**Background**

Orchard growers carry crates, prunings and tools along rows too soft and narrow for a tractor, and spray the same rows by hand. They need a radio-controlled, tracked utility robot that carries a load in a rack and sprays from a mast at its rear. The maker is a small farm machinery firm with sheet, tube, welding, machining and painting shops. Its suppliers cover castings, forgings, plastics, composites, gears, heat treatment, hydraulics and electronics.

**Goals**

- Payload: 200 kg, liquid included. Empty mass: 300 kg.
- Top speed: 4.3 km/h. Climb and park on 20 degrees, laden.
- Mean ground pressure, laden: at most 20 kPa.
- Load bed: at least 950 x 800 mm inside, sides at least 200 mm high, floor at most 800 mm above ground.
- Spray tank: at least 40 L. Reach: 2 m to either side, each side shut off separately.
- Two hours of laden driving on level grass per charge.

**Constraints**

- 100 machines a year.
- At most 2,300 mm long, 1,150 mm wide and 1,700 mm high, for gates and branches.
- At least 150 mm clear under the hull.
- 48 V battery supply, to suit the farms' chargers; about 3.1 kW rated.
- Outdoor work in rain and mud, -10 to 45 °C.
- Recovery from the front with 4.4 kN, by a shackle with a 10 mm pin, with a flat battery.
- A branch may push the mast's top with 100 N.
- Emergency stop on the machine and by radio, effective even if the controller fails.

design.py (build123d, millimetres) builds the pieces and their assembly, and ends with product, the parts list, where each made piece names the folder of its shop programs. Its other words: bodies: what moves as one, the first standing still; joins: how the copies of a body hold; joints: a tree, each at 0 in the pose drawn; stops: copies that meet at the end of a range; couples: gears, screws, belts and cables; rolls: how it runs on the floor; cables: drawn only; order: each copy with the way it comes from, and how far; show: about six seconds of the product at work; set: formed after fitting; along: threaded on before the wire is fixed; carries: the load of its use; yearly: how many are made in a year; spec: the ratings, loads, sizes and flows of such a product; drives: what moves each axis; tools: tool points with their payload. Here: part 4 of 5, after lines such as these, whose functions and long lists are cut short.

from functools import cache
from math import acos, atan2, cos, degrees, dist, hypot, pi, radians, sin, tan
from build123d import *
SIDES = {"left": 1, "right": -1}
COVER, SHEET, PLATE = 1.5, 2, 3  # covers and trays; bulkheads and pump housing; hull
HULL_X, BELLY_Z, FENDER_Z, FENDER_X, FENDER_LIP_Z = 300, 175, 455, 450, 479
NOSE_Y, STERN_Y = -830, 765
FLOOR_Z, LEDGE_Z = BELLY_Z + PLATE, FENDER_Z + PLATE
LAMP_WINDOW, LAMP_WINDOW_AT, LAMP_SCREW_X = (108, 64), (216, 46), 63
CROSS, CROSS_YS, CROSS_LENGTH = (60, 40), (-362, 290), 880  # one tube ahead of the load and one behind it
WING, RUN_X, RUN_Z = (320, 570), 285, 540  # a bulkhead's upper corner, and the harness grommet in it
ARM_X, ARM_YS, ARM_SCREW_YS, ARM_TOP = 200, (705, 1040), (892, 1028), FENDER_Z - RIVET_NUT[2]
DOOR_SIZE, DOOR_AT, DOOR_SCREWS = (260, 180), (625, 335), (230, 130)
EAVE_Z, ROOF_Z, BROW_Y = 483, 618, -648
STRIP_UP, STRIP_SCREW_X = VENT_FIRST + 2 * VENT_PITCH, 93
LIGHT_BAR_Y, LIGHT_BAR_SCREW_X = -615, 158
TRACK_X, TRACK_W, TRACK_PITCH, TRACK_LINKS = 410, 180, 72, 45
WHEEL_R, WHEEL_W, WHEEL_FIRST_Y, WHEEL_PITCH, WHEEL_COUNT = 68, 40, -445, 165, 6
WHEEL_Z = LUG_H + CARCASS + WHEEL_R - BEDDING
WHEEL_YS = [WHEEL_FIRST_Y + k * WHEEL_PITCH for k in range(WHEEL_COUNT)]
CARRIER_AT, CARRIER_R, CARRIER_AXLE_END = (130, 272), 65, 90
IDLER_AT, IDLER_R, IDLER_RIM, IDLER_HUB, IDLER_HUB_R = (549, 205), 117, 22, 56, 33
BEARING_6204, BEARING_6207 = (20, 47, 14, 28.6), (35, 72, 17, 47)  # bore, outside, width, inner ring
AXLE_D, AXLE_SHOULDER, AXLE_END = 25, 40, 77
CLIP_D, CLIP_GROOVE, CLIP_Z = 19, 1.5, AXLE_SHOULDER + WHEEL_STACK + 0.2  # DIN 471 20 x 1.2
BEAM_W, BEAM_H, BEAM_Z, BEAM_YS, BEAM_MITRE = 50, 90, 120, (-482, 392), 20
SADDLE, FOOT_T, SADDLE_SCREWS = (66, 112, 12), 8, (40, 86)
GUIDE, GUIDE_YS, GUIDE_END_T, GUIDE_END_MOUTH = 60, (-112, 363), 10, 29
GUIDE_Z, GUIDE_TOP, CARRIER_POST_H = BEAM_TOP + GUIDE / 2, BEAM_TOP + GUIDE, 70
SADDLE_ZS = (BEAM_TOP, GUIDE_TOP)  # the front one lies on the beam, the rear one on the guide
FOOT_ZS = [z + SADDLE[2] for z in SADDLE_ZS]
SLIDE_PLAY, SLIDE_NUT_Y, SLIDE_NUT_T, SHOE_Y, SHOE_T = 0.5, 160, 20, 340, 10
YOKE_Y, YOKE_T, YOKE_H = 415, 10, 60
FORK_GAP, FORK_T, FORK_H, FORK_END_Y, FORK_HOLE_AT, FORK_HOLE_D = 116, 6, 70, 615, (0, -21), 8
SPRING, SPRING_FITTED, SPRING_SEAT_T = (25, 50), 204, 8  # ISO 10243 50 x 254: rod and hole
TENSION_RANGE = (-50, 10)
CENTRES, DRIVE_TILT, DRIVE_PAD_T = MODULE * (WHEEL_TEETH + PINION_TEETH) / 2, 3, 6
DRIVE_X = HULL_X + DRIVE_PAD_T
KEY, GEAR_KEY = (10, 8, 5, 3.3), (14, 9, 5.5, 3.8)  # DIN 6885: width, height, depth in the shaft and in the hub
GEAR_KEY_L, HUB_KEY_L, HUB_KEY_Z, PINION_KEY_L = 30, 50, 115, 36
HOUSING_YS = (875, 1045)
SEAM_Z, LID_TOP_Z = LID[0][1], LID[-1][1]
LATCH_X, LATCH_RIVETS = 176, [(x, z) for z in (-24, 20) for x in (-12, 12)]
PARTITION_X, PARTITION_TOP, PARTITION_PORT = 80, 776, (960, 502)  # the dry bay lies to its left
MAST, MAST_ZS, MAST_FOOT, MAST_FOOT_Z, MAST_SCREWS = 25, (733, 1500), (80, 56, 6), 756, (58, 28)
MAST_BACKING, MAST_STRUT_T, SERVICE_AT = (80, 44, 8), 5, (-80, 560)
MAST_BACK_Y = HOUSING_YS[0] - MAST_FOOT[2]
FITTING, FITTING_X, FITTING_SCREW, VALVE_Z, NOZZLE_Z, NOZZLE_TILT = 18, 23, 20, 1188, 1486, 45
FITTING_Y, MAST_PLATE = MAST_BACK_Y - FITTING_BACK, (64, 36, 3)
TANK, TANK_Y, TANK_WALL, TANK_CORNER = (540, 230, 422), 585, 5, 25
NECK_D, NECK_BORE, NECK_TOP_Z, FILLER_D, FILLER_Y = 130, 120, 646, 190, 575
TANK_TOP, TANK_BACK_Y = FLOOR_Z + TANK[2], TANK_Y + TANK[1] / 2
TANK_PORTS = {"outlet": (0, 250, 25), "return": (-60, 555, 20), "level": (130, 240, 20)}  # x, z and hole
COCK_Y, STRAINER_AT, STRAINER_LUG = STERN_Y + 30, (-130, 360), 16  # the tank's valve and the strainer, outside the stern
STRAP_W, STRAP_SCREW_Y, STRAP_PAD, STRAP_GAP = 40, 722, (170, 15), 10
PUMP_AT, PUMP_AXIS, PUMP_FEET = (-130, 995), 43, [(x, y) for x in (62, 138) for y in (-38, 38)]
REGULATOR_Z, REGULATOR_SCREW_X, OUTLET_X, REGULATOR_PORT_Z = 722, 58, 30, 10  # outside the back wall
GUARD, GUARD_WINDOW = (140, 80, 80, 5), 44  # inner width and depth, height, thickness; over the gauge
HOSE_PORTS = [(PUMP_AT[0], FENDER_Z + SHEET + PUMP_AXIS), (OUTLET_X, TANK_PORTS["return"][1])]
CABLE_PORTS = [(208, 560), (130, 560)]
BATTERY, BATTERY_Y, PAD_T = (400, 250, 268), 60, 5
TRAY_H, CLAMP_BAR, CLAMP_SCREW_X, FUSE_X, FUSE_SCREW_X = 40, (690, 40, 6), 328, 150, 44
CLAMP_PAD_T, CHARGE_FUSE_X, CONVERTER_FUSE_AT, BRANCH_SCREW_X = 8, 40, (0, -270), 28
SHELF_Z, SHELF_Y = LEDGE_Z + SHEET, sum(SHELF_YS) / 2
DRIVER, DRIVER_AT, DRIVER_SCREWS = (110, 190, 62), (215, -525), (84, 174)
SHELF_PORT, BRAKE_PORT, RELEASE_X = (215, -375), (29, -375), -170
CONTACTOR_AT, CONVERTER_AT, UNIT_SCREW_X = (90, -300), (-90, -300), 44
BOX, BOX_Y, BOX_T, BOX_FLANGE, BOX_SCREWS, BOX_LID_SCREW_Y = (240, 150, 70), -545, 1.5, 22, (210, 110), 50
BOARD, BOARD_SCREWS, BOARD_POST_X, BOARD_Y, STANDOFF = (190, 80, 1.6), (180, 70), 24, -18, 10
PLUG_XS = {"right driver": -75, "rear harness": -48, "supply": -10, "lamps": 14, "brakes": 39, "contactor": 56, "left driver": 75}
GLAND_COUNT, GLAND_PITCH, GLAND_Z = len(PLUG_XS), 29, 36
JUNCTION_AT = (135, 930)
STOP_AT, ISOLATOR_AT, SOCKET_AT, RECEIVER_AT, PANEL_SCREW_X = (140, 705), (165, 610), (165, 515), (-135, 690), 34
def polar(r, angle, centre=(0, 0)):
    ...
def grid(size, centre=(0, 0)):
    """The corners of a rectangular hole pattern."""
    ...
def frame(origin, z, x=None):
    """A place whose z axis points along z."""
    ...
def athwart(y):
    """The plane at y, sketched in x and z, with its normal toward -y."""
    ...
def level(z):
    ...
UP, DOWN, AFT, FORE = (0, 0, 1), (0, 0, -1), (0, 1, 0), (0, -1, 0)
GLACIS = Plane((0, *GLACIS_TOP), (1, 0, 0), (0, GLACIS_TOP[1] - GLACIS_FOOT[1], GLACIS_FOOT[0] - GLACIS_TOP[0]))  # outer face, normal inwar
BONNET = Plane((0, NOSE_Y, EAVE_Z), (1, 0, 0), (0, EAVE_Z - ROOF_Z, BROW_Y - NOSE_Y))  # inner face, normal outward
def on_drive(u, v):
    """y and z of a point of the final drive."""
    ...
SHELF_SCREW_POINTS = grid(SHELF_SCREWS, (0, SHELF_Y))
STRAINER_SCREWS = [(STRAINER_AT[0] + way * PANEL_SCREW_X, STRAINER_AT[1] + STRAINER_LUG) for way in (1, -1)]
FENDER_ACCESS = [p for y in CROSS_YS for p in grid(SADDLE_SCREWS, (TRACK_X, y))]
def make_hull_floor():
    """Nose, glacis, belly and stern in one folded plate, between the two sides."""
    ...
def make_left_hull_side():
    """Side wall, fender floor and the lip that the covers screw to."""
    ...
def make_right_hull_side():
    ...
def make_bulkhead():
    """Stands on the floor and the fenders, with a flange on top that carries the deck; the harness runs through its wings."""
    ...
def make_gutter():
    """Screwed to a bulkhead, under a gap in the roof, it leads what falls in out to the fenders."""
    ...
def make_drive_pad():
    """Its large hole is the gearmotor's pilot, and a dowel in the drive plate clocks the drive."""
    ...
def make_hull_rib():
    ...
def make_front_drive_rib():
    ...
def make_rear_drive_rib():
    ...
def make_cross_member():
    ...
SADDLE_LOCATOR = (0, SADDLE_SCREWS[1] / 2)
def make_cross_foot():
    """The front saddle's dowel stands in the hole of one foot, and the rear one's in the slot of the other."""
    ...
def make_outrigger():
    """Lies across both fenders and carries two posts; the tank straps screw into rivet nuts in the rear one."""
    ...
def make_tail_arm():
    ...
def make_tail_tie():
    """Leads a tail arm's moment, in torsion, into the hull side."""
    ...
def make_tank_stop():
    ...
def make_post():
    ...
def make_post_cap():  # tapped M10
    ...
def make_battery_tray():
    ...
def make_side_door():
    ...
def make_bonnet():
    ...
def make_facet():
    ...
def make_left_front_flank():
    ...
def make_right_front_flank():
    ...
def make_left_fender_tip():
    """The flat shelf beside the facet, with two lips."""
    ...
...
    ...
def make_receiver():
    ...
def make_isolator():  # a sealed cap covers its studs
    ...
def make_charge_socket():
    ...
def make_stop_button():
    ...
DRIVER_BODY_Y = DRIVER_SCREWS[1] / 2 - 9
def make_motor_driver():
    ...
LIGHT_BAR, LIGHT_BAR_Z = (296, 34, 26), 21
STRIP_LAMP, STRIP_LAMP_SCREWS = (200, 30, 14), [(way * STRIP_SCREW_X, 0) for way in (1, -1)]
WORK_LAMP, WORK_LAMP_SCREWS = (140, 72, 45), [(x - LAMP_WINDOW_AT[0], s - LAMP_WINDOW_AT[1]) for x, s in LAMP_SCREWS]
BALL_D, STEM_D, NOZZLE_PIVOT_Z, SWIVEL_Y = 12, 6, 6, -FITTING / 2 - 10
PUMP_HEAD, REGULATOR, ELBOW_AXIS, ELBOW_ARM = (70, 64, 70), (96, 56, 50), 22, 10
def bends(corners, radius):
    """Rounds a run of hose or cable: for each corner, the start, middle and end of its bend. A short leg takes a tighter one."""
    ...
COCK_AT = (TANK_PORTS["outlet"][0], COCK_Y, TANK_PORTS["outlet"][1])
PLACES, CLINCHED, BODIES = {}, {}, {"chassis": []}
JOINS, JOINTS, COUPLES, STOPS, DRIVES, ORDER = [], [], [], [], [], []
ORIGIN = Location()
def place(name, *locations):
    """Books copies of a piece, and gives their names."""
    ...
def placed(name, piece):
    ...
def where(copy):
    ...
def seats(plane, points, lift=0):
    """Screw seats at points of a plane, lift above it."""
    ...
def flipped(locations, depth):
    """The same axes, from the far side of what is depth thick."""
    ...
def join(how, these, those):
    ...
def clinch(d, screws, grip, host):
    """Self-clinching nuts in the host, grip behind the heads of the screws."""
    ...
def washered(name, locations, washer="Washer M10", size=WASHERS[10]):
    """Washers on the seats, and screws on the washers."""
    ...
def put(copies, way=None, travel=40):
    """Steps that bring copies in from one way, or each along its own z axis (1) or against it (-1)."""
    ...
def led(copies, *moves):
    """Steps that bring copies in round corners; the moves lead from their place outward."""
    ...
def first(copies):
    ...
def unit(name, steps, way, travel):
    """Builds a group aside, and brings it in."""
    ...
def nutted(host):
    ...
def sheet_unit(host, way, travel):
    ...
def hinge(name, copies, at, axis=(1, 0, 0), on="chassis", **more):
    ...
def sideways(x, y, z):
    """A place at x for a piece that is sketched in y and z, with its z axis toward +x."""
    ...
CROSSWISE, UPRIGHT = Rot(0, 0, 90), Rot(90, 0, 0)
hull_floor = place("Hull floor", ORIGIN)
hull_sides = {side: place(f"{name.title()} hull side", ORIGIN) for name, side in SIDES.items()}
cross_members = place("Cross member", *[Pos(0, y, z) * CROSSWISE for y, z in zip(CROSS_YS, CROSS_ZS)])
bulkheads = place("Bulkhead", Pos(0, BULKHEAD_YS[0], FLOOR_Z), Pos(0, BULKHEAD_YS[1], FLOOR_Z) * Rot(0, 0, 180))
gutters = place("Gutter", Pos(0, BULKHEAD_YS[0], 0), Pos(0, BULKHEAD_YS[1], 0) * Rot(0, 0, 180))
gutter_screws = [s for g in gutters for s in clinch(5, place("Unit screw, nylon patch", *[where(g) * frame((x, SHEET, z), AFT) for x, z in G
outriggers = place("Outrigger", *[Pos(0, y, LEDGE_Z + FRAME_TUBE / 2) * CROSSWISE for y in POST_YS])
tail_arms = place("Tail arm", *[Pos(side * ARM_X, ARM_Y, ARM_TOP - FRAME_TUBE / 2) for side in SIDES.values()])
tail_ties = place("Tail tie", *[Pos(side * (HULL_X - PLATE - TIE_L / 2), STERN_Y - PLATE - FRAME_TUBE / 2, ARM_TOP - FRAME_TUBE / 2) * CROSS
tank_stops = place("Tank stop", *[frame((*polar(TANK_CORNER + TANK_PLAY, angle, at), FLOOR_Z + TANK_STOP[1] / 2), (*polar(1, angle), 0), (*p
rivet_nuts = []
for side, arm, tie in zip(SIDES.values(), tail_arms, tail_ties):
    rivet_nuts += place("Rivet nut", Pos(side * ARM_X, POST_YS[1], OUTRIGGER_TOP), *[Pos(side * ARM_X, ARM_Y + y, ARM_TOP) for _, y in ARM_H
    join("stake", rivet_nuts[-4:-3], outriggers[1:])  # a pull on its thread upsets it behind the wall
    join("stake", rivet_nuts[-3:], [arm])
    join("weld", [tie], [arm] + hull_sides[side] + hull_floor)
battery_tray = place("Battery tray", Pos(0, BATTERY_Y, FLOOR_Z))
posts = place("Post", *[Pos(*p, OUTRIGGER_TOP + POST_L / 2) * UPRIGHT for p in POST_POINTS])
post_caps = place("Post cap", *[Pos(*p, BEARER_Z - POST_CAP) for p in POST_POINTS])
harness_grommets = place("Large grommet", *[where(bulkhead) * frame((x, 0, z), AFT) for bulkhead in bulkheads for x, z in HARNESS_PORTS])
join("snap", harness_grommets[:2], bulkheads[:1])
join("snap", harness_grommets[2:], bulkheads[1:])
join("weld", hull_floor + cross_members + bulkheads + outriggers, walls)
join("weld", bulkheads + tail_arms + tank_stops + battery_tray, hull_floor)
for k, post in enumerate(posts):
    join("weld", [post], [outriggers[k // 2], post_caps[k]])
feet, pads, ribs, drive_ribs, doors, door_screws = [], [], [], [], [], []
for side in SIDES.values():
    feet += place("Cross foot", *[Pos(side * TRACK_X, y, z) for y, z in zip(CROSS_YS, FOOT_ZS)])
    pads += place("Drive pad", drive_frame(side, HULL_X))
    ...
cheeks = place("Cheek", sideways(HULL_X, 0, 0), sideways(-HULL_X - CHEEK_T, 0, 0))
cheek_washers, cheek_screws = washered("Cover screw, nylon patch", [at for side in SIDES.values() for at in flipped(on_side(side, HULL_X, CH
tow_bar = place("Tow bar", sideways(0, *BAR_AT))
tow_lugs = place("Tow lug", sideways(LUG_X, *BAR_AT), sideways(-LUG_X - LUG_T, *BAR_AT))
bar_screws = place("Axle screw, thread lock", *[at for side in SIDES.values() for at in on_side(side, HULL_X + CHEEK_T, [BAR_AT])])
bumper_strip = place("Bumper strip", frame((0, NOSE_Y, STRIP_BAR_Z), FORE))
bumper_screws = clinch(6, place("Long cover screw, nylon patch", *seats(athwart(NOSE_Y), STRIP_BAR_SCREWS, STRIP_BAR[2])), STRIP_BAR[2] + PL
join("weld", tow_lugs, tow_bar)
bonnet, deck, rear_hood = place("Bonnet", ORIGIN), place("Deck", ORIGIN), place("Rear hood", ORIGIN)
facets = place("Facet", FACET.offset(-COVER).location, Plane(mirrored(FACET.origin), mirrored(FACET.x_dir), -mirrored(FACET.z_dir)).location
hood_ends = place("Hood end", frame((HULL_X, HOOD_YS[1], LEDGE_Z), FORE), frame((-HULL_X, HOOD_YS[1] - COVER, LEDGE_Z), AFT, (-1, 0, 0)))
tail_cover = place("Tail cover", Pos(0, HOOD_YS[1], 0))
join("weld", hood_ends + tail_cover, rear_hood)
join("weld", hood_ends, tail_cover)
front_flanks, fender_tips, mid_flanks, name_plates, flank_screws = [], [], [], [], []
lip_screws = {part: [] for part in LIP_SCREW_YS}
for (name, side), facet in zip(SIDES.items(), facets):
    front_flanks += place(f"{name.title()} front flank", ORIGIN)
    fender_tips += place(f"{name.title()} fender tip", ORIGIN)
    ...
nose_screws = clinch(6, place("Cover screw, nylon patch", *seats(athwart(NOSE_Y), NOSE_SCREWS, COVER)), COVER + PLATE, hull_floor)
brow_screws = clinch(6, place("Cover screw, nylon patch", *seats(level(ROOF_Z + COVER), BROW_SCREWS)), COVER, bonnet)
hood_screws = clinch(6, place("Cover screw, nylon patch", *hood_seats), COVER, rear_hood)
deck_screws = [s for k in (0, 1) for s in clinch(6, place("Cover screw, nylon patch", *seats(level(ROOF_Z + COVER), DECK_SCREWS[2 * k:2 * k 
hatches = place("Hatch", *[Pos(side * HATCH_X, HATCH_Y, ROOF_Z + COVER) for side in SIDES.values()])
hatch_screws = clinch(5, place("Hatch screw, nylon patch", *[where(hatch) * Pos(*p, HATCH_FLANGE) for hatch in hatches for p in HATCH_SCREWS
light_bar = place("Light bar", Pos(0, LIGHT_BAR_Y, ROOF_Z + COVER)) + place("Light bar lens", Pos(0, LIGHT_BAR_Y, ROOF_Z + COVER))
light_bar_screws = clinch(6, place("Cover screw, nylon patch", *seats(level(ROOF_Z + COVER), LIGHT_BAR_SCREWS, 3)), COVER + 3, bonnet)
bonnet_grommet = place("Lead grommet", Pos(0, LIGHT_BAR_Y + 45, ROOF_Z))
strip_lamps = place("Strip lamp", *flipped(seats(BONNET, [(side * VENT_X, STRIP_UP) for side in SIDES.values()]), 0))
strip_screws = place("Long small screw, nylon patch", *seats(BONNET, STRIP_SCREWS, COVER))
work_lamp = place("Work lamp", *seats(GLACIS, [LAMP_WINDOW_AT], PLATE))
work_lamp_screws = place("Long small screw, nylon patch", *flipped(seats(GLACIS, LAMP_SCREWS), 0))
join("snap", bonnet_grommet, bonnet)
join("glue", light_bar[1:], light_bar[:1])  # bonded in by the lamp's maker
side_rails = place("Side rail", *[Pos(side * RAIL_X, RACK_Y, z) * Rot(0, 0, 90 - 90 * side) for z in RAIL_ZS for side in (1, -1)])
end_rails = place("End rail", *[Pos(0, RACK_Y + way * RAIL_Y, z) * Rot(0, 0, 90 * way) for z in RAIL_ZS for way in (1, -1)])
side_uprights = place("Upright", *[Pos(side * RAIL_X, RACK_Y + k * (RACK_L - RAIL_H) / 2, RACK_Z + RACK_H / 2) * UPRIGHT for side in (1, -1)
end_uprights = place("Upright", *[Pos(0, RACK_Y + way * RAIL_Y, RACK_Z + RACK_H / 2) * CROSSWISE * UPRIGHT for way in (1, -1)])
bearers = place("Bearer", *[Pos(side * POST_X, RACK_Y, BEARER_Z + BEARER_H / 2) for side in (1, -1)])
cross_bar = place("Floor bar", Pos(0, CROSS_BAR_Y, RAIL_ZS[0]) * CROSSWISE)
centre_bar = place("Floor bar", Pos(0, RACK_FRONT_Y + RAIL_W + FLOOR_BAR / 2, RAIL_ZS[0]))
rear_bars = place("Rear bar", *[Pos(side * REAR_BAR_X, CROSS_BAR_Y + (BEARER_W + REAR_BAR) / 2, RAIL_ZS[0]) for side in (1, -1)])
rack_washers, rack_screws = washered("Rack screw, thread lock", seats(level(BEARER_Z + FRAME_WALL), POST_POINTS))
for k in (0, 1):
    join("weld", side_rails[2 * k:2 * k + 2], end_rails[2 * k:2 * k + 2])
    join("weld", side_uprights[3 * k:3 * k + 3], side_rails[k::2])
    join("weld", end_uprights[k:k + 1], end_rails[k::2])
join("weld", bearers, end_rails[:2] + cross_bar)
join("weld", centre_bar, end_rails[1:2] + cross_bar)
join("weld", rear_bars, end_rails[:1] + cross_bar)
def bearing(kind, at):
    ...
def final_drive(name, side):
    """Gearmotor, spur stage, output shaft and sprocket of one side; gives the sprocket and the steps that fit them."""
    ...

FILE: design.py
def track_unit(name, side, sprocket):
    """Beam, wheels, tensioner, idler and track of one side; gives the steps that fit them."""
    x, out = side * TRACK_X, (side, 0, 0)
    track, beam = place("Track", Pos(x, 0, 0)), place("Track beam", Pos(x, 0, BEAM_Z))
    caps = place("Beam cap", *[frame((x, y, BEAM_Z), (0, *polar(way, BEAM_MITRE))) for y, way in zip(BEAM_YS, (-1, 1))])
    saddles = place("Saddle", *[Pos(x, y, z) * Rot(0, 0, turn) for y, z, turn in zip(CROSS_YS, SADDLE_ZS, (0, 180))])
    locators = place("Locating dowel", *[where(saddle) * Pos(*SADDLE_LOCATOR) for saddle in saddles])
    post = place("Carrier post", Pos(x, CARRIER_AT[0], GUIDE_TOP))
    stations = [(y, WHEEL_Z) for y in WHEEL_YS] + [CARRIER_AT]
    axles = place("Wheel axle", *[sideways(x, *at) for at in stations[:-1]]) + place("Carrier axle", sideways(x, *CARRIER_AT))
    along = lambda y: frame((x, y, GUIDE_Z), AFT, (-1, 0, 0))
    guide, guide_end = place("Guide", Pos(x, GUIDE_Y, GUIDE_Z)), place("Guide end", along(GUIDE_YS[0] - GUIDE_END_T))
    join("weld", caps + saddles[:1] + axles[:-1] + guide + guide_end, beam)
    join("weld", guide_end + saddles[1:] + post, guide)
    join("weld", axles[-1:], post)
    JOINS.extend([locator, saddle, "press"] for locator, saddle in zip(locators, saddles))
    steps = first(beam) + put(axles[:-1], out, 130) + put(caps) + put(guide, UP, 60) + put(guide_end, UP, 80) + put(saddles + post) + put(axles[-1:], out, 150) + put(locators)

    def on_track(wheel_name, copies, at, on="chassis"):
        hinge(wheel_name, copies, at, on=on)
        COUPLES.append({"follows": wheel_name, "drive": f"{name} sprocket", "between": [copies[0], *sprocket], "belt": track[0]})

    screw, spring = place("Tension screw", along(GUIDE_YS[0])), place("Recoil spring", along(GUIDE_YS[0]))
    ahead, behind = flipped([along(GUIDE_YS[0])], GUIDE_END_T)[0], along(GUIDE_YS[0] + SPRING_FITTED)
    washer, lock_nut = place("Tension washer", ahead), place("Tension nut", ahead * Pos(0, 0, TENSION_WASHER[2]))
    spring_seat, seat_nut = place("Spring seat", behind), place("Seat nut, thread lock", behind * Pos(0, 0, SPRING_SEAT_T))
    slide, slide_nut, shoe = place("Slide", Pos(x, YOKE_Y - SLIDE_L / 2, GUIDE_Z)), place("Slide nut", along(SLIDE_NUT_Y)), place("Slide shoe", along(SHOE_Y))
    yoke = place("Yoke", frame((x, YOKE_Y, YOKE_Z), AFT))
    arms = place("Fork arm", sideways(x + FORK_GAP / 2, *IDLER_AT), sideways(x - FORK_GAP / 2 - FORK_T, *IDLER_AT))
    idler, idler_axle = place("Idler", sideways(x, *IDLER_AT)), place("Idler axle", sideways(x, *IDLER_AT))
    ends = [frame((x, *IDLER_AT), (way, 0, 0)) for way in (1, -1)]
    rings = [bearing("Wheel", end * Pos(0, 0, IDLER_SHOULDER)) for end in ends]
    spacers = place("Idler spacer", *[end * Pos(0, 0, IDLER_HUB / 2) for end in ends])
    axle_screws = place("Axle screw, thread lock", *[end * Pos(0, 0, FORK_GAP / 2 + FORK_T) for end in ends])
    join("weld", arms + slide, yoke)
    join("weld", slide_nut + shoe, slide)
    join("press", rings[0][1] + rings[1][1], idler)
    tensioner = f"{name} tensioner"
    BODIES[tensioner] = slide + slide_nut + shoe + yoke + arms + idler_axle + spacers + axle_screws + rings[0][0] + rings[1][0]
    JOINTS.append({"name": tensioner, "type": "slide", "on": "chassis", "moves": tensioner, "at": [x, SLIDE_NUT_Y, GUIDE_Z], "axis": AFT, "range": TENSION_RANGE})
    hinge(f"{name} tension screw", screw + spring + spring_seat + seat_nut + washer + lock_nut, (x, GUIDE_YS[0], GUIDE_Z), AFT, range=[-180 * v for v in TENSION_RANGE[::-1]], holds_by=washer + guide_end)
    COUPLES.append({"follows": tensioner, "drive": f"{name} tension screw", "ratio": -2 / 360, "between": slide_nut + screw})
    on_track(f"{name} idler", idler + rings[0][1] + rings[1][1], (x, *IDLER_AT), tensioner)
    screw_steps = first(screw) + put(spring_seat, travel=110) + put(seat_nut, travel=100) + put(spring, FORE, 300)
    steps += unit(f"{name} tension screw", screw_steps, AFT, 570) + led(washer, (0, -80, 0), (0, 0, 150)) + led(lock_nut, (0, -72, 0), (0, 0, 150))
    idler_steps = first(idler) + [step for pair in rings for step in put(pair[0] + pair[1])] + put(idler_axle, travel=120) + put(spacers)
    fork_steps = first(yoke) + put(arms, AFT) + put(slide, FORE) + put(shoe, FORE, 180) + put(slide_nut, FORE) + unit(f"{name} idler", idler_steps, AFT, 200) + put(axle_screws)
    steps += unit(f"{name} fork", fork_steps, AFT, 260)

    for k, at in enumerate(stations):
        for way in (1, -1):
            seat = frame((x + way * AXLE_SHOULDER, *at), (way, 0, 0))
            road = k < WHEEL_COUNT
            wheel = place("Road wheel" if road else "Carrier roller", seat)
            near, far = (bearing("Wheel", seat * Pos(0, 0, z)) for z in (0, SHOULDER_ZS[1]))
            clip = place("Circlip", seat * Pos(0, 0, CLIP_Z - AXLE_SHOULDER))
            cap = place("Hub cap" if road else "Roller guard", seat * Pos(0, 0, WHEEL_W))
            join("press", near[1] + far[1], wheel)
            join("snap", cap, wheel)
            join("snap", clip, axles[k:k + 1])
            wheel_name = f"{name} {'outer' if way == side else 'inner'} " + (f"road wheel {k + 1}" if road else "carrier roller")
            on_track(wheel_name, wheel + near[1] + far[1] + cap, seat.position)
            steps += unit(wheel_name, first(wheel) + put(near[0] + near[1], -1, 20) + put(far[0] + far[1], 1, 30), (way, 0, 0), 50) + put(clip) + put(cap)

    saddle_seats = [Pos(*p, z + FOOT_T) for y, z in zip(CROSS_YS, FOOT_ZS) for p in grid(SADDLE_SCREWS, (x, y))]
    saddle_washers, saddle_screws = washered("Saddle screw, thread lock", saddle_seats)
    blanks = place("Blanking plug", *seats(level(LEDGE_Z), [(side * px, py) for px, py in FENDER_ACCESS]))
    join("snap", blanks, hull_sides[side])
    steps = unit(f"{name} track frame", steps, DOWN, 360) + put(saddle_washers, travel=320) + put(saddle_screws, travel=320) + put(blanks)
    return steps + [{"put": track, "in_place": "wound"}]  # the endless track is hooked on the sprocket and levered over the drawn-in idler


running_gear = []
for name, side in SIDES.items():
    sprocket, drive_steps = final_drive(name, side)
    running_gear += drive_steps + track_unit(name, side, sprocket)

# Battery and electrics
BATTERY_Z = FLOOR_Z + COVER + PAD_T
battery_pads = place("Battery pad", *[Pos(side * 165, BATTERY_Y, FLOOR_Z + COVER) for side in SIDES.values()])
battery, clamp_bar = place("Battery", Pos(0, BATTERY_Y, BATTERY_Z)), place("Clamp bar", Pos(0, BATTERY_Y, LEDGE_Z))
clamp_pad = place("Clamp pad", Pos(0, BATTERY_Y, LEDGE_Z - CLAMP_PAD_T))

fuses = [copy for piece, x in (("Main fuse", FUSE_X), ("Charge fuse", CHARGE_FUSE_X)) for copy in place(piece, Pos(x, BATTERY_Y, LEDGE_Z + CLAMP_BAR[2]))]
brake_release = place("Brake release", Pos(RELEASE_X, BATTERY_Y, LEDGE_Z + CLAMP_BAR[2]))
fuse_screws = place("Unit screw, nylon patch", *seats(level(LEDGE_Z + CLAMP_BAR[2] + 4), [(x, BATTERY_Y) for x, _ in FUSE_SCREWS]))
clamp_screws, shelf_screws = [], []
for side in SIDES.values():
    clamp_screws += clinch(6, place("Long cover screw, nylon patch", Pos(side * CLAMP_SCREW_X, BATTERY_Y, LEDGE_Z + CLAMP_BAR[2])), CLAMP_BAR[2] + PLATE, hull_sides[side])
    shelf_screws += clinch(6, place("Cover screw, nylon patch", *seats(level(SHELF_Z), [p for p in SHELF_SCREW_POINTS if p[0] * side > 0])), SHEET + PLATE, hull_sides[side])
join("glue", battery_pads, battery_tray)
join("glue", clamp_pad, clamp_bar)

shelf = place("Shelf", ORIGIN)
drivers = place("Motor driver", *[Pos(side * DRIVER_AT[0], DRIVER_AT[1], SHELF_Z) for side in SIDES.values()])
shelf_units = drivers + place("Contactor", Pos(*CONTACTOR_AT, SHELF_Z)) + place("Converter", Pos(*CONVERTER_AT, SHELF_Z)) + place("Converter fuse", Pos(*CONVERTER_FUSE_AT, SHELF_Z))
unit_screws = clinch(5, place("Unit screw, nylon patch", *seats(level(SHELF_Z), DRIVER_SCREW_POINTS + UNIT_SCREW_POINTS + BRANCH_SCREW_POINTS, 4)), SHEET + 4, shelf)
shelf_grommets = place("Large grommet", *[Pos(side * SHELF_PORT[0], SHELF_PORT[1], LEDGE_Z) for side in SIDES.values()]) + place("Small grommet", Pos(*BRAKE_PORT, LEDGE_Z))
BOX_FLOOR = Plane((0, BOX_Y, SHELF_Z))
control_box = place("Control box", BOX_FLOOR.location)
box_seals, box_screws = washered("Unit screw, nylon patch", seats(BOX_FLOOR, grid(BOX_SCREWS), BOX_T), "Bonded seal", BONDED_SEAL)
clinch(5, box_screws, SHEET + BOX_T + BONDED_SEAL[2], shelf)
corner_seals = place("Corner seal", *seats(BOX_FLOOR, grid([v - 4 * BOX_T + w for v, w in zip(BOX[:2], CORNER_SEAL)])))
lid_stops = place("Heavy washer", *seats(BOX_FLOOR, BOX_LID_SCREWS, BOX[2]))
standoffs = place("Standoff", *seats(BOX_FLOOR, BOARD_POSTS))
board = place("Control board", *seats(BOX_FLOOR, [(0, BOARD_Y)], STANDOFF))
board_screws = place("Board screw, nylon patch", *seats(BOX_FLOOR, BOARD_POSTS, STANDOFF + BOARD[2]))
glands = place("Gland", *[frame((x, BOX_Y + BOX[1] / 2, SHELF_Z + GLAND_Z), AFT) for x in GLAND_XS])
gland_nuts = place("Gland nut", *flipped([where(g) for g in glands], BOX_T))
gasket, box_lid = place("Box gasket", *seats(BOX_FLOOR, [(0, 0)], GASKET_Z)), place("Box lid", *seats(BOX_FLOOR, [(0, 0)], BOX_LID_Z))
box_lid_screws = clinch(5, place("Unit screw, nylon patch", *seats(BOX_FLOOR, BOX_LID_SCREWS, BOX_LID_Z + BOX_T)), BOX_LID_Z + 2 * BOX_T - BOX[2], control_box)
join("snap", shelf_grommets, shelf)
join("press", standoffs, control_box)
join("glue", corner_seals, control_box)

# Tank
tank, filler_cap = place("Tank", Pos(0, TANK_Y, FLOOR_Z)), place("Filler cap", Pos(0, FILLER_Y, NECK_TOP_Z))
port = lambda name: frame((TANK_PORTS[name][0], TANK_BACK_Y, TANK_PORTS[name][1]), AFT)
elbow, outlet_boss = place("Tank elbow", port("return")), place("Outlet boss", port("outlet"))
cock, cock_lever = place("Tank valve body", Pos(*COCK_AT)), place("Tank valve lever", Pos(*COCK_AT))
dip_hose, drain_hose = place("Dip hose", ORIGIN), place("Drain hose", ORIGIN)
strainer = place("Strainer", Pos(STRAINER_AT[0], STERN_Y, STRAINER_AT[1]))
strainer_screws = clinch(5, place("Unit screw, nylon patch", *[frame((x, STERN_Y + 4, z), AFT) for x, z in STRAINER_SCREWS]), PLATE + 4, hull_floor)
tank_seal, level_switch = place("Tank seal", port("level")), place("Level switch", port("level"))
straps = place("Tank strap", *[Pos(side * ARM_X, 0, 0) for side in SIDES.values()])
strap_pads = place("Strap pad", *[Pos(side * ARM_X, TANK_Y, TANK_TOP + STRAP_GAP - STRAP_PAD[1]) for side in SIDES.values()])
strap_screws = place("Long cover screw, nylon patch", *[Pos(side * ARM_X, y, z + SHEET) for side in SIDES.values() for y, z in STRAP_FEET])
filler_neck = place("Filler neck", Pos(0, FILLER_Y, TANK_TOP))
join("weld", elbow + filler_neck + outlet_boss, tank)  # spin welded
join("crimp", dip_hose, outlet_boss)
join("crimp", drain_hose, cock)
hinge("tank valve", cock_lever, COCK_AT, AFT, range=[0, 180], holds_by=cock_lever + cock)
JOINS += [[pad, strap, "glue"] for pad, strap in zip(strap_pads, straps)]
join("snap", tank_seal, tank)
join("press", level_switch, tank_seal)

# Pump housing and mast. Lid, latches, isolator and stop button are worked by hand, like hatches and filler cap, but have no joints here
FRONT_WALL, BACK_WALL, HOUSING_FLOOR = athwart(HOUSING_YS[0]), Plane(frame((0, HOUSING_YS[1], 0), AFT, (-1, 0, 0))), level(FENDER_Z + SHEET)
behind = lambda points, lift=0: seats(BACK_WALL, [(-x, z) for x, z in points], lift)
wall_places = (FRONT_WALL.offset(-SHEET).location, athwart(HOUSING_YS[1]).location)
housing_shell, housing_front, housing_back = place("Housing shell", ORIGIN), place("Housing front", wall_places[0]), place("Housing back", wall_places[1])
housing_washers, housing_screws = washered("Housing screw, nylon patch", seats(HOUSING_FLOOR, HOUSING_SCREWS), "Heavy washer", HEAVY_WASHER)
service_door = place("Side door", *behind([SERVICE_AT]))  # the same plate closes the pump housing
service_screws = clinch(6, place("Cover screw, nylon patch", *behind(grid(DOOR_SCREWS, SERVICE_AT), COVER)), COVER + SHEET, housing_back)
mast_backing = place("Mast backing", frame((0, HOUSING_YS[0] + SHEET, MAST_FOOT_Z), AFT))
mast_strut = place("Mast strut", sideways(-MAST_STRUT_T / 2, HOUSING_YS[1] - SHEET - MAST_STRUT_L / 2, MAST_FOOT_Z))
lid_shell, lid_ends = place("Lid shell", ORIGIN), place("Lid end", *wall_places)
lid_lips = place("Lid lip", Pos(0, HOUSING_YS[0] + SHEET, SEAM_Z), Pos(0, HOUSING_YS[1] - SHEET, SEAM_Z) * Rot(0, 0, 180))
LATCH_POINTS = [(side * LATCH_X, SEAM_Z) for side in SIDES.values()]
latches, keepers = (place(piece, *seats(FRONT_WALL, LATCH_POINTS), *behind(LATCH_POINTS)) for piece in ("Latch", "Latch keeper"))
rivets = place("Rivet", *seats(FRONT_WALL, RIVET_POINTS, SHEET), *behind(RIVET_POINTS, SHEET))
wall_grommets = place("Small grommet", *seats(FRONT_WALL, HOSE_PORTS, -SHEET)) + place("Large grommet", *seats(FRONT_WALL, CABLE_PORTS, -SHEET))
partition, partition_grommet = place("Partition", sideways(PARTITION_X, 0, 0)), place("Small grommet", sideways(PARTITION_X, *PARTITION_PORT))
pump = place("Pump", Pos(*PUMP_AT, FENDER_Z + SHEET))
junction = place("Junction box", Pos(*JUNCTION_AT, FENDER_Z + SHEET))
pump_screws = clinch(5, place("Unit screw, nylon patch", *seats(HOUSING_FLOOR, PUMP_SCREWS + JUNCTION_SCREWS, 4)), SHEET + 4, housing_shell)
regulator = place("Regulator", Pos(0, HOUSING_YS[1], REGULATOR_Z))
stop_button, stop_nut = place("Emergency stop button", *behind([STOP_AT])), place("Stop button nut", *flipped(behind([STOP_AT]), SHEET))
panel_units = place("Isolator", *behind([ISOLATOR_AT])) + place("Charge socket", *behind([SOCKET_AT])) + place("Radio receiver", *behind([RECEIVER_AT]))
panel_screws = clinch(5, place("Unit screw, nylon patch", *behind(PANEL_SCREWS + REGULATOR_SCREWS, 4)), SHEET + 4, housing_back)
regulator_guard = place("Regulator guard", Pos(0, HOUSING_YS[1], REGULATOR_Z))
guard_screws = clinch(6, place("Long cover screw, nylon patch", *behind(GUARD_SCREWS, GUARD[3])), SHEET + GUARD[3], housing_back)
join("weld", housing_front + housing_back, housing_shell)
join("weld", mast_backing, housing_front + mast_strut)
join("weld", mast_strut, housing_back)
join("weld", lid_ends, lid_shell)
JOINS += [[lip, end, "weld"] for lip, end in zip(lid_lips, lid_ends)]
join("snap", wall_grommets, housing_front)
join("weld", partition, housing_shell + housing_front + housing_back)
join("snap", partition_grommet, partition)

MAST_Y = MAST_BACK_Y - MAST / 2
mast, mast_plug = place("Mast", Pos(0, MAST_Y, sum(MAST_ZS) / 2) * UPRIGHT), place("Mast plug", Pos(0, MAST_Y, MAST_ZS[1]))
mast_foot = place("Mast foot", *seats(FRONT_WALL, [(0, MAST_FOOT_Z)]))
mast_plates = place("Mast plate", *[frame((0, MAST_BACK_Y, z), AFT) for z in (VALVE_Z, NOZZLE_Z)])
mast_screws = place("Long cover screw, nylon patch", *seats(FRONT_WALL, MAST_SCREW_POINTS, MAST_FOOT[2]))
fitting_screws = place("Small screw, nylon patch", *[where(plate) * Pos(*p, MAST_PLATE[2]) for plate in mast_plates for p in grid((2 * FITTING_X, FITTING_SCREW))])
join("weld", mast_foot + mast_plates, mast)
join("press", mast_plug, mast)
fittings, hoses = [], [copy for piece in ("Tank", "Suction", "Pressure", "Return") for copy in place(f"{piece} hose", ORIGIN)]
for hose_copy, ends in zip(hoses, (cock + strainer, strainer + pump, pump + regulator, regulator + elbow)):
    join("crimp", [hose_copy], ends)
for name, side in SIDES.items():
    valve_at, pivot = Pos(side * FITTING_X, FITTING_Y, VALVE_Z) * Rot(0, 90 - 90 * side, 0), (side * FITTING_X, FITTING_Y, NOZZLE_Z + NOZZLE_PIVOT_Z)
    valve, lever = place("Valve body", valve_at), place("Valve lever", valve_at)
    nozzle, tip = place("Nozzle body", Pos(side * FITTING_X, FITTING_Y, NOZZLE_Z)), place("Nozzle tip", Pos(*pivot) * Rot(0, side * (90 - NOZZLE_TILT) - 90, 0))
    feed, riser = place(f"{name.title()} feed hose", ORIGIN), place("Nozzle hose", Pos(0, FITTING_Y, 0) * Rot(0, 0, 90 - 90 * side))
    join("crimp", feed, regulator + valve)
    join("crimp", riser, valve + nozzle)
    hinge(f"{name} valve", lever, valve_at.position, (side, 0, 0), range=[0, 90], holds_by=lever + valve)
    hinge(f"{name} nozzle", tip, pivot, (0, side, 0), range=[-NOZZLE_TILT, NOZZLE_TILT], holds_by=tip + nozzle)
    fittings += put(valve + lever, FORE) + put(nozzle + tip, FORE)
    hoses += feed + riser

# The order of assembly. First the hull is welded and coated; each weldment is coated before grommets and bought parts go in.
ORDER += nutted(hull_floor) + sheet_unit(hull_sides[1], (1, 0, 0), 60) + sheet_unit(hull_sides[-1], (-1, 0, 0), 60)
ORDER += put(cross_members, (1, 0, 0), 920) + put(feet, DOWN) + put(pads + ribs) + put(battery_tray, travel=320) + put(tail_arms, UP, 80)
ORDER += put(tail_ties, UP, 80) + put(drive_ribs + tank_stops, UP, 320)
ORDER += [step for bulkhead in bulkheads for step in sheet_unit([bulkhead], UP, 320)] + put(outriggers, UP, 180) + put(posts, UP, 180) + put(post_caps) + put(rivet_nuts)
# Bumper, drives and running gear
ORDER += put(cheeks, FORE, 200) + put(cheek_washers, travel=10) + put(cheek_screws) + put(doors) + put(door_screws)
ORDER += unit("tow bar", first(tow_bar) + put(tow_lugs[:1], 1, 320) + put(tow_lugs[1:], -1, 320), FORE, 150) + put(bar_screws)
ORDER += running_gear + put(work_lamp, travel=60) + put(work_lamp_screws) + put(bumper_strip) + put(bumper_screws)
# Electrics
box_steps = nutted(control_box) + put(standoffs, DOWN, 20) + put(glands) + put(gland_nuts, travel=20) + [{"put": corner_seals, "in_place": "poured"}]
shelf_steps = nutted(shelf) + put(shelf_grommets) + unit("control box", box_steps, UP, 90) + put(box_seals, travel=90) + put(box_screws, travel=90) + put(board, travel=90) + put(board_screws, travel=90)
shelf_steps += put(shelf_units, travel=90) + put(unit_screws, travel=90) + put(gasket) + put(lid_stops) + put(box_lid) + put(box_lid_screws)
ORDER += put(harness_grommets, travel=20) + unit("electrics", shelf_steps, UP, 260) + put(shelf_screws) + put(battery_pads, travel=500) + put(battery, travel=500)
ORDER += unit("battery clamp", first(clamp_bar) + put(clamp_pad, DOWN) + put(fuses + brake_release) + put(fuse_screws), UP, 240) + put(clamp_screws)
# Spray system
threaded = lambda copies: [{"put": [copy], "in_place": "threaded"} for copy in copies]
tank_steps = first(tank) + put(elbow + filler_neck + outlet_boss + tank_seal, travel=45) + threaded(dip_hose) + put(level_switch, travel=80)
ORDER += unit("tank", tank_steps, UP, 500) + put(cock + cock_lever, AFT, 120) + put(drain_hose, DOWN) + put(strainer, AFT, 80) + put(strainer_screws, travel=60)
ORDER += [step for strap, pad in zip(straps, strap_pads) for step in unit(strap.lower().replace("-", " "), first([strap]) + put([pad], DOWN, 200), UP, 240)] + put(strap_screws)
ORDER += [step for gutter in gutters for step in sheet_unit([gutter], UP, 60)] + put(gutter_screws, travel=80)
housing_steps = nutted(housing_shell) + sheet_unit(housing_front, FORE, 40) + sheet_unit(housing_back, AFT, 40) + put(mast_backing, UP, 80) + put(mast_strut, UP, 80)
housing_steps += put(partition, UP, 360) + put(wall_grommets) + put(partition_grommet, -1, 20)
ORDER += unit("pump housing", housing_steps, UP, 360)
for k, side in enumerate(SIDES.values()):
    ORDER += led(housing_washers[2 * k:2 * k + 2], (0, 0, 30), (-45 * side, 0, 0), (0, 0, 330)) + put(housing_screws[2 * k:2 * k + 2], travel=360)
ORDER += led(pump, (0, 0, 20), (0, -15, 0), (-40, 0, 0), (0, 0, 340)) + put(junction, travel=360) + put(pump_screws, travel=360)
ORDER += put(regulator, AFT, 60) + put(panel_units + stop_button, travel=60) + put(panel_screws) + put(stop_nut, travel=55)
ORDER += put(regulator_guard, AFT, 100) + put(guard_screws)
ORDER += threaded(hoses[:4]) + put(service_door) + put(service_screws)
ORDER += unit("rear hood", nutted(rear_hood) + put(hood_ends, AFT) + put(tail_cover, AFT) + put(hood_screws), UP, 480) + put(lip_screws["rear"]) + put(filler_cap)
lid_steps = first(lid_shell) + put(lid_ends[:1], FORE) + put(lid_ends[1:], AFT) + put(lid_lips, DOWN)
ORDER += unit("housing lid", lid_steps, UP, 60) + [step for pair in zip(latches, keepers) for step in put(pair)] + put(rivets)
mast_steps = first(mast) + put(mast_foot, AFT) + put(mast_plates) + put(mast_plug) + fittings + put(fitting_screws)
ORDER += unit("mast", mast_steps, FORE, 60) + put(mast_screws) + threaded(hoses[4:])
# Covers and rack
front_steps = nutted(bonnet) + [step for k, side in enumerate(SIDES.values()) for piece in (front_flanks, facets, fender_tips) for step in put(piece[k:k + 1], (side, 0, 0), 160)]
front_steps += put(strip_lamps) + put(strip_screws) + put(bonnet_grommet) + put(light_bar) + put(light_bar_screws + brow_screws)
ORDER += unit("front hood", front_steps, UP, 240) + put(nose_screws + lip_screws["front"])
ORDER += unit("deck", nutted(deck) + put(hatches) + put(hatch_screws), UP, 100) + put(deck_screws) + put(mid_flanks[:1], (1, 0, 0), 180) + put(mid_flanks[1:], (-1, 0, 0), 180)
ORDER += put(flank_screws + lip_screws["mid"]) + put(name_plates, travel=10)
rack_steps = first(side_rails[:1]) + put(end_rails[:2], UP) + put(side_rails[1:2] + bearers, UP, 70) + put(cross_bar, UP) + put(centre_bar + rear_bars, UP)
rack_steps += put(side_uprights + end_uprights, UP) + put(side_rails[2:], UP) + put(end_rails[2:], UP)
ORDER += unit("rack", rack_steps, UP, 60) + put(rack_washers, travel=80) + put(rack_screws, travel=80)


# ---------------------------------------------------------------- harness
# A cable of several cores is drawn as one cord, without its lugs, plugs and ties


def cable(d, finish, *corners, bend=4):
    """A cable from terminal to terminal, with bends of so many diameters where there is room."""
    corners = [Vector(p) for p in corners]
    ways = [(b - a).normalized() for a, b in zip(corners, corners[1:])]
    marks = [(corners[0], ways[0])]
    for k, (start, _, end) in enumerate(bends(corners, bend * d)):
        marks += [(start, ways[k]), (end, ways[k + 1])]
    marks.append((corners[-1], ways[-1]))
    return {"d": d, "finish": finish, "through": [["chassis", [round(v, 1) for v in at], [round(v, 3) for v in way]] for at, way in marks]}


def through_gland(plug):
    """From a plug on the control board to just outside its gland."""
    x, z = GLAND_XS[list(PLUG_XS).index(plug)], SHELF_Z + GLAND_Z
    at, y = (PLUG_XS[plug], SHELF_Z + STANDOFF + BOARD[2] + 3), BOX_Y + BOARD_Y + BOARD[1] / 2
    return [(at[0], y, at[1]), (at[0], y + 12, at[1]), (x, y + 40, z), (x, GLAND_END_Y + 35, z)]


def driver_terminal(side, x, z):
    """The last leg to a terminal on the rear face of a motor driver."""
    return [(side * x, DRIVER_FACE_Y + 40, z), (side * x, DRIVER_FACE_Y, z)]


def behind_lamp(plane, x, s, face, way):
    """The last leg to the back of a lamp."""
    return [plane.from_local_coords((x, s, way * (face + out))) for out in (40, 0)]


def into_fuse(at, base, way, z):
    """The last leg, from height z down to one of a branch fuse's terminals."""
    return [(at[0] + 10 * way, at[1], height) for height in (z, base + BRANCH_FUSE[2])]


def run(side, lane, *ys):
    """A straight run through the bulkheads' grommets, in one of three lanes."""
    x, z = polar(8, LANES[lane], (RUN_X, RUN_Z))
    return [(side * x, y, z) for y in ys]


LANES = {"upper": 90, "inner": 210, "outer": 330}
LIVE, SHEATH = "red rubber", "black rubber"
GLAND_END_Y, DRIVER_FACE_Y = BOX_Y + BOX[1] / 2 + 25, DRIVER_AT[1] + DRIVER_BODY_Y
STUD_Z, FUSE_TOP, LUG_Z = BATTERY_Z + BATTERY[2] + STUD_H, LEDGE_Z + CLAMP_BAR[2] + FUSE[2], SHELF_Z + CONTACTOR[2] + 8
PLUS, MINUS, CHARGE = ((x, BATTERY_Y + y) for x, y in TERMINALS.values())
LIVE_STUD_X, SWITCHED_STUD_X, CONTACTOR_Y = CONTACTOR_AT[0] + 15, CONTACTOR_AT[0] - 15, CONTACTOR_AT[1]
CONVERTER_YS = [CONVERTER_AT[1] + way * CONVERTER[1] / 2 for way in (-1, 1)]
PANEL_Y, JUNCTION_TOP, JUNCTION_Y = HOUSING_YS[1], FENDER_Z + SHEET + JUNCTION[2], JUNCTION_AT[1]
work_lamp_at = lambda x: behind_lamp(GLACIS, x, LAMP_WINDOW_AT[1], PLATE + WORK_LAMP[2], 1)
strip_lamp_at = lambda x: behind_lamp(BONNET, x, STRIP_UP, STRIP_LAMP[2], -1)
CHARGE_FUSE = ((CHARGE_FUSE_X, BATTERY_Y), LEDGE_Z + CLAMP_BAR[2])
LAMP_LEAD_Y, LAMP_LEAD_Z = LIGHT_BAR_Y + 45, ROOF_Z + COVER + LIGHT_BAR_Z
COVER_YS, AHEAD_Y, ISOLATOR_Y = [CONTACTOR_Y + way * STUD_COVER[1] / 2 for way in (-1, 1)], MINUS[1] - 60, PANEL_Y - 34
RELEASE_Z, PORT_X, BRAKE_X = LEDGE_Z + CLAMP_BAR[2] + 20, CABLE_PORTS[1][0], DRIVE_X + BRAKE_Z
BRAKE_TOP = (on_drive(CENTRES, 0)[0], on_drive(CENTRES, 0)[1] + BRAKE_R)

BATTERY_CABLES = [  # 16 mm2
    cable(9, LIVE, (*PLUS, STUD_Z), (*PLUS, 535), (PLUS[0], BATTERY_Y, 535), (PLUS[0], BATTERY_Y, FUSE_TOP)),
    cable(9, LIVE, (170, BATTERY_Y, FUSE_TOP), (170, BATTERY_Y, 536), *run(1, "outer", BATTERY_Y, 740), (215, 830, 557), (215, 925, 557),
          (ISOLATOR_AT[0] + 11, 975, ISOLATOR_AT[1]), (ISOLATOR_AT[0] + 11, ISOLATOR_Y, ISOLATOR_AT[1])),
    cable(9, LIVE, (ISOLATOR_AT[0] - 11, ISOLATOR_Y, ISOLATOR_AT[1]), (ISOLATOR_AT[0] - 11, 965, ISOLATOR_AT[1]), (204, 910, 566),
          (204, 830, 566), *run(1, "upper", 740, -225), (RUN_X, CONTACTOR_Y, 570), (LIVE_STUD_X, CONTACTOR_Y, 570), (LIVE_STUD_X, CONTACTOR_Y, LUG_Z + 8)),
]
DRIVER_FEEDS = [  # 10 mm2
    cable(7.5, LIVE, (SWITCHED_STUD_X, COVER_YS[0], LUG_Z), (SWITCHED_STUD_X, -360, LUG_Z), (150, -375, LUG_Z), *driver_terminal(1, 190, 494)),
    cable(7.5, LIVE, (CONTACTOR_AT[0] - STUD_COVER[0] / 2, CONTACTOR_Y, LUG_Z), (0, CONTACTOR_Y, LUG_Z), (-150, -360, LUG_Z), *driver_terminal(-1, 190, 494)),
    cable(7.5, SHEATH, (MINUS[0], MINUS[1] - 8, STUD_Z - 7), (MINUS[0], AHEAD_Y, STUD_Z - 7), *run(1, "outer", AHEAD_Y - 30, -360), *driver_terminal(1, 255, 490)),
    cable(7.5, SHEATH, (*MINUS, STUD_Z), (*MINUS, 536), *run(-1, "outer", MINUS[1], -360), *driver_terminal(-1, 255, 490)),
]
MOTOR_CABLES = [  # 3 x 6 mm2, with Hall cores
    cable(12, "orange rubber", (side * SHELF_PORT[0], DRIVER_FACE_Y, 492), (side * SHELF_PORT[0], SHELF_PORT[1], 492), (side * SHELF_PORT[0], SHELF_PORT[1], 330),
          *[(side * (DRIVE_X + MOTOR_Z + 30), *on_drive(CENTRES + u, 0)) for u in (170, MOTOR_REACH)])
    for side in SIDES.values()
]
BRAKE_CABLES = [  # 2 x 1 mm2, looped from brake to brake
    cable(6, SHEATH, *through_gland("brakes")[:-1], (*BRAKE_PORT, SHELF_Z + GLAND_Z), (*BRAKE_PORT, 350), (BRAKE_X + 28, BRAKE_TOP[0], 350), (BRAKE_X + 28, *BRAKE_TOP)),
    cable(6, SHEATH, *[(side * (BRAKE_X + 14), BRAKE_TOP[0], BRAKE_TOP[1] + up) for side, up in ((1, 0), (1, 35), (-1, 35), (-1, 0))]),
]
BOWDEN_CABLES = [  # from the release lever to each brake's hand release
    cable(5, SHEATH, (RELEASE_X + 8 * side, BATTERY_Y - RELEASE[1] / 2, RELEASE_Z), (RELEASE_X + 8 * side, -125, RELEASE_Z), (RELEASE_X + 8 * side, -125, 290), (RELEASE_X + 8 * side, -260, 290),
          *[(side * (BRAKE_X + 10), *on_drive(CENTRES + u, 0)) for u in (150, MOTOR_REACH)], bend=12)
    for side in SIDES.values()
]
CONVERTER_LEADS = [  # 2.5 mm2
    cable(4, LIVE, (LIVE_STUD_X, COVER_YS[1], LUG_Z), (LIVE_STUD_X, CONVERTER_FUSE_AT[1], LUG_Z), *into_fuse(CONVERTER_FUSE_AT, SHELF_Z, 1, LUG_Z)),
    cable(4, LIVE, *into_fuse(CONVERTER_FUSE_AT, SHELF_Z, -1, 515)[::-1], (-40, -240, 515), (-75, -240, 515), (-75, -240, 480), (-75, CONVERTER_YS[1], 480)),
    cable(4, SHEATH, (-105, CONVERTER_YS[1], 480), (-105, -240, 480), (-105, -240, 536), *run(-1, "inner", -240, AHEAD_Y), (-210, AHEAD_Y, STUD_Z - 7),
          (-210, MINUS[1], STUD_Z - 7), (MINUS[0] - 8, MINUS[1], STUD_Z - 7)),
    cable(7, SHEATH, *through_gland("supply"), (-75, -370, 478), (-75, CONVERTER_YS[0], 478)),
]
CONTROL_CABLES = [
    cable(5, SHEATH, *through_gland("left driver"), *driver_terminal(1, 168, 470)),
    cable(5, SHEATH, *through_gland("right driver"), *driver_terminal(-1, 168, 470)),
    cable(5, SHEATH, *through_gland("contactor"), (85, -360, 475), (85, CONTACTOR_Y - CONTACTOR[1] / 2, 475)),
    cable(8, SHEATH, *through_gland("rear harness"), (GLAND_XS[1], -380, 570), (-RUN_X, -320, 570), *run(-1, "upper", -230, 740), (-RUN_X + 60, 790, 595), (PORT_X, 790, 595),
          (PORT_X, 835, 567), (PORT_X, JUNCTION_Y + 6, 567), (PORT_X, JUNCTION_Y + 6, JUNCTION_TOP)),
    cable(4, SHEATH, (RELEASE_X, BATTERY_Y + RELEASE[1] / 2, RELEASE_Z), (RELEASE_X, BATTERY_Y + 80, RELEASE_Z), *run(-1, "inner", BATTERY_Y + 200, 730), (-RUN_X + 70, 775, 580),
          (PORT_X - 7, 775, 580), (PORT_X - 7, 835, 555), (PORT_X - 7, JUNCTION_Y - 8, 555), (PORT_X - 7, JUNCTION_Y - 8, JUNCTION_TOP)),
]
LAMP_CABLES = [  # 2 x 1 mm2, looped from lamp to lamp
    cable(6, SHEATH, *through_gland("lamps"), (GLAND_XS[3], -410, 560), (GLAND_XS[3], -660, 560), *work_lamp_at(190)),
    cable(6, SHEATH, *work_lamp_at(245)[::-1], *strip_lamp_at(245)),
    cable(6, SHEATH, *strip_lamp_at(140)[::-1], *strip_lamp_at(-140)),
    cable(6, SHEATH, *strip_lamp_at(-245)[::-1], (-100, LAMP_LEAD_Y, 580), (0, LAMP_LEAD_Y, 580), (0, LAMP_LEAD_Y, LAMP_LEAD_Z), (0, LIGHT_BAR_Y + LIGHT_BAR[1] / 2, LAMP_LEAD_Z)),
]

REAR_CABLES = [
    cable(7, SHEATH, (SOCKET_AT[0], PANEL_Y - 36, SOCKET_AT[1]), (SOCKET_AT[0], 980, SOCKET_AT[1]), (203, 915, 552), (203, 830, 552), *run(1, "inner", 740, BATTERY_Y + 55),
          (CHARGE_FUSE_X + 10, BATTERY_Y + 55, 536), *into_fuse(*CHARGE_FUSE, 1, 536)),
    cable(7, SHEATH, (*CHARGE, STUD_Z), (*CHARGE, 515), (CHARGE_FUSE_X - 10, CHARGE[1], 515), *into_fuse(*CHARGE_FUSE, -1, 515)),
    cable(6, SHEATH, (120, JUNCTION_Y + JUNCTION[1] / 2, 480), (120, PARTITION_PORT[0] + 10, 480), *[(x, PARTITION_PORT[0], PARTITION_PORT[1] - 3) for x in (104, 62)],
          (62, PUMP_AT[1], HOSE_PORTS[0][1]), (PUMP_AT[0] + PUMP_HEAD[0] / 2 + 130, PUMP_AT[1], HOSE_PORTS[0][1])),
    cable(6, SHEATH, (150, JUNCTION_Y + 6, JUNCTION_TOP), (150, JUNCTION_Y + 6, 530), (110, 960, 600), (STOP_AT[0], 960, STOP_AT[1]), (STOP_AT[0], PANEL_Y - 48, STOP_AT[1])),
    cable(4, SHEATH, (116, JUNCTION_Y + 8, JUNCTION_TOP), (116, JUNCTION_Y + 8, 515), *[(x, PARTITION_PORT[0], PARTITION_PORT[1] + 4) for x in (102, 58)], (58, 1015, 570),
          (RECEIVER_AT[0], 1015, 650), (RECEIVER_AT[0], 1015, RECEIVER_AT[1]), (RECEIVER_AT[0], PANEL_Y - 10, RECEIVER_AT[1])),
    cable(4, SHEATH, (PORT_X + 7, JUNCTION_Y - 8, JUNCTION_TOP), (PORT_X + 7, JUNCTION_Y - 8, 555), (PORT_X + 7, 745, 555), (TANK_PORTS["level"][0], 745, TANK_PORTS["level"][1]),
          (TANK_PORTS["level"][0], TANK_BACK_Y + 18, TANK_PORTS["level"][1])),
]


if __name__ == "__main__":
    assembly = Compound(children=[
        *placed("Hull floor", make_hull_floor()),  # Hull floor
        *placed("Left hull side", make_left_hull_side()),  # Left hull side
        *placed("Right hull side", make_right_hull_side()),  # Right hull side
        *placed("Cross member", make_cross_member()),  # Cross member
        *placed("Cross foot", make_cross_foot()),  # Cross foot
        *placed("Bulkhead", make_bulkhead()),  # Bulkhead
        *placed("Gutter", make_gutter()),  # Gutter
        *placed("Outrigger", make_outrigger()),  # Outrigger
        *placed("Tail arm", make_tail_arm()),  # Tail arm
        *placed("Tail tie", make_tail_tie()),  # Tail tie
        *placed("Tank stop", make_tank_stop()),  # Tank stop
        *placed("Front drive rib", make_front_drive_rib()),  # Front drive rib
        *placed("Rear drive rib", make_rear_drive_rib()),  # Rear drive rib
        *placed("Battery tray", make_battery_tray()),  # Battery tray
        *placed("Post", make_post()),  # Post
        *placed("Post cap", make_post_cap()),  # Post cap
        *placed("Drive pad", make_drive_pad()),  # Drive pad
        *placed("Hull rib", make_hull_rib()),  # Hull rib
        *placed("Side door", make_side_door()),  # Side door
        *placed("Cheek", make_cheek()),  # Cheek
        *placed("Tow bar", make_tow_bar()),  # Tow bar
        *placed("Tow lug", make_tow_lug()),  # Tow lug
        *placed("Bumper strip", make_bumper_strip()),  # Bumper strip
        *placed("Bonnet", make_bonnet()),  # Bonnet
        *placed("Facet", make_facet()),  # Facet
        *placed("Left front flank", make_left_front_flank()),  # Left front flank
        *placed("Right front flank", make_right_front_flank()),  # Right front flank
        *placed("Left fender tip", make_left_fender_tip()),  # Left fender tip
        *placed("Right fender tip", make_right_fender_tip()),  # Right fender tip
        *placed("Left mid flank", make_left_mid_flank()),  # Left mid flank
        *placed("Right mid flank", make_right_mid_flank()),  # Right mid flank
        *placed("Deck", make_deck()),  # Deck
        *placed("Rear hood", make_rear_hood()),  # Rear hood
        *placed("Hood end", make_hood_end()),  # Hood end
        *placed("Tail cover", make_tail_cover()),  # Tail cover
        *placed("Name plate", make_name_plate()),  # Name plate
        *placed("Side rail", make_side_rail()),  # Side rail
        *placed("End rail", make_end_rail()),  # End rail
        *placed("Upright", make_upright()),  # Upright
        *placed("Bearer", make_bearer()),  # Bearer
        *placed("Floor bar", make_floor_bar()),  # Floor bar
        *placed("Rear bar", make_rear_bar()),  # Rear bar
        *placed("Track beam", make_track_beam()),  # Track beam
        *placed("Beam cap", make_beam_cap()),  # Beam cap
        *placed("Saddle", make_saddle()),  # Saddle
        *placed("Carrier post", make_carrier_post()),  # Carrier post
        *placed("Wheel axle", make_wheel_axle()),  # Wheel axle
        *placed("Carrier axle", make_carrier_axle()),  # Carrier axle
        *placed("Guide", make_guide()),  # Guide
        *placed("Guide end", make_guide_end()),  # Guide end
        *placed("Slide", make_slide()),  # Slide
        *placed("Slide shoe", make_slide_shoe()),  # Slide shoe
        *placed("Slide nut", make_slide_nut()),  # Slide nut
        *placed("Yoke", make_yoke()),  # Yoke
        *placed("Fork arm", make_fork_arm()),  # Fork arm
        *placed("Tension screw", make_tension_screw()),  # Tension screw
        *placed("Spring seat", make_spring_seat()),  # Spring seat
        *placed("Idler", make_idler()),  # Idler
        *placed("Idler axle", make_idler_axle()),  # Idler axle
        *placed("Idler spacer", make_idler_spacer()),  # Idler spacer
        *placed("Road wheel", make_road_wheel()),  # Road wheel
        *placed("Carrier roller", make_carrier_roller()),  # Carrier roller
        *placed("Drive plate", make_drive_plate()),  # Drive plate
        *placed("Gear case", make_gear_case()),  # Gear case
        *placed("Output shaft", make_output_shaft()),  # Output shaft
        *placed("Gear wheel", make_gear_wheel()),  # Gear wheel
        *placed("Pinion", make_pinion()),  # Pinion
        *placed("Sprocket hub", make_sprocket_hub()),  # Sprocket hub
        *placed("Sprocket", make_sprocket()),  # Sprocket
        *placed("End washer", make_end_washer()),  # End washer
        *placed("Housing front", make_housing_front()),  # Housing front
        *placed("Housing back", make_housing_back()),  # Housing back
        *placed("Housing shell", make_housing_shell()),  # Housing shell
        *placed("Partition", make_partition()),  # Partition
        *placed("Lid end", make_lid_end()),  # Lid end
        *placed("Lid shell", make_lid_shell()),  # Lid shell
        *placed("Lid lip", make_lid_lip()),  # Lid lip
        *placed("Mast", make_mast()),  # Mast
        *placed("Mast foot", make_mast_foot()),  # Mast foot
        *placed("Mast backing", make_mast_backing()),  # Mast backing
        *placed("Mast strut", make_mast_strut()),  # Mast strut
        *placed("Mast plate", make_mast_plate()),  # Mast plate
        *placed("Regulator guard", make_regulator_guard()),  # Regulator guard
        *placed("Tank", make_tank()),  # Tank
        *placed("Tank strap", make_tank_strap()),  # Tank strap
        *placed("Shelf", make_shelf()),  # Shelf
        *placed("Control box", make_control_box()),  # Control box
        *placed("Box lid", make_box_lid()),  # Box lid
        *placed("Box gasket", make_box_gasket()),  # Box gasket
        *placed("Control board", make_control_board()),  # Control board
        *placed("Battery pad", make_battery_pad()),  # Battery pad
        *placed("Clamp pad", make_clamp_pad()),  # Clamp pad
        *placed("Clamp bar", make_clamp_bar()),  # Clamp bar
        *placed("Track", make_track()),  # Track
        *placed("Reducer case", make_reducer_case()),  # Reducer case
        *placed("Reducer output", make_reducer_output()),  # Reducer output
        *placed("Motor stator", make_motor_stator()),  # Motor stator
        *placed("Motor rotor", make_motor_rotor()),  # Motor rotor
        *placed("Motor brake", make_motor_brake()),  # Motor brake
        *placed("Wheel bearing inner ring", inner_ring(BEARING_6204, BALLS_6204)),  # Wheel bearing inner ring
        *placed("Wheel bearing outer ring", outer_ring(BEARING_6204, BALLS_6204)),  # Wheel bearing outer ring
        *placed("Output bearing inner ring", inner_ring(BEARING_6207, BALLS_6207)),  # Output bearing inner ring
        *placed("Output bearing outer ring", outer_ring(BEARING_6207, BALLS_6207)),  # Output bearing outer ring
        *placed("Shaft seal", make_shaft_seal()),  # Shaft seal
        *placed("Seal sleeve", make_seal_sleeve()),  # Seal sleeve
        *placed("Breather", make_breather()),  # Breather
        *placed("Case plug", make_case_plug()),  # Case plug
        *placed("Gear key", make_gear_key()),  # Gear key
        *placed("Hub key", parallel_key(KEY, HUB_KEY_L)),  # Hub key
        *placed("Pinion key", parallel_key(KEY, PINION_KEY_L)),  # Pinion key
        *placed("Circlip", make_circlip()),  # Circlip
        *placed("Hub cap", make_hub_cap()),  # Hub cap
        *placed("Roller guard", make_roller_guard()),  # Roller guard
        *placed("Recoil spring", make_recoil_spring()),  # Recoil spring
        *placed("Battery", make_battery()),  # Battery
        *placed("Main fuse", make_fuse()),  # Main fuse
        *placed("Converter fuse", make_branch_fuse()),  # Converter fuse
        *placed("Charge fuse", make_branch_fuse()),  # Charge fuse
        *placed("Contactor", make_contactor()),  # Contactor
        *placed("Brake release", make_brake_release()),  # Brake release
        *placed("Converter", make_converter()),  # Converter
        *placed("Motor driver", make_motor_driver()),  # Motor driver
        *placed("Junction box", make_junction()),  # Junction box
        *placed("Radio receiver", make_receiver()),  # Radio receiver
        *placed("Isolator", make_isolator()),  # Isolator
        *placed("Charge socket", make_charge_socket()),  # Charge socket
        *placed("Emergency stop button", make_stop_button()),  # Emergency stop button
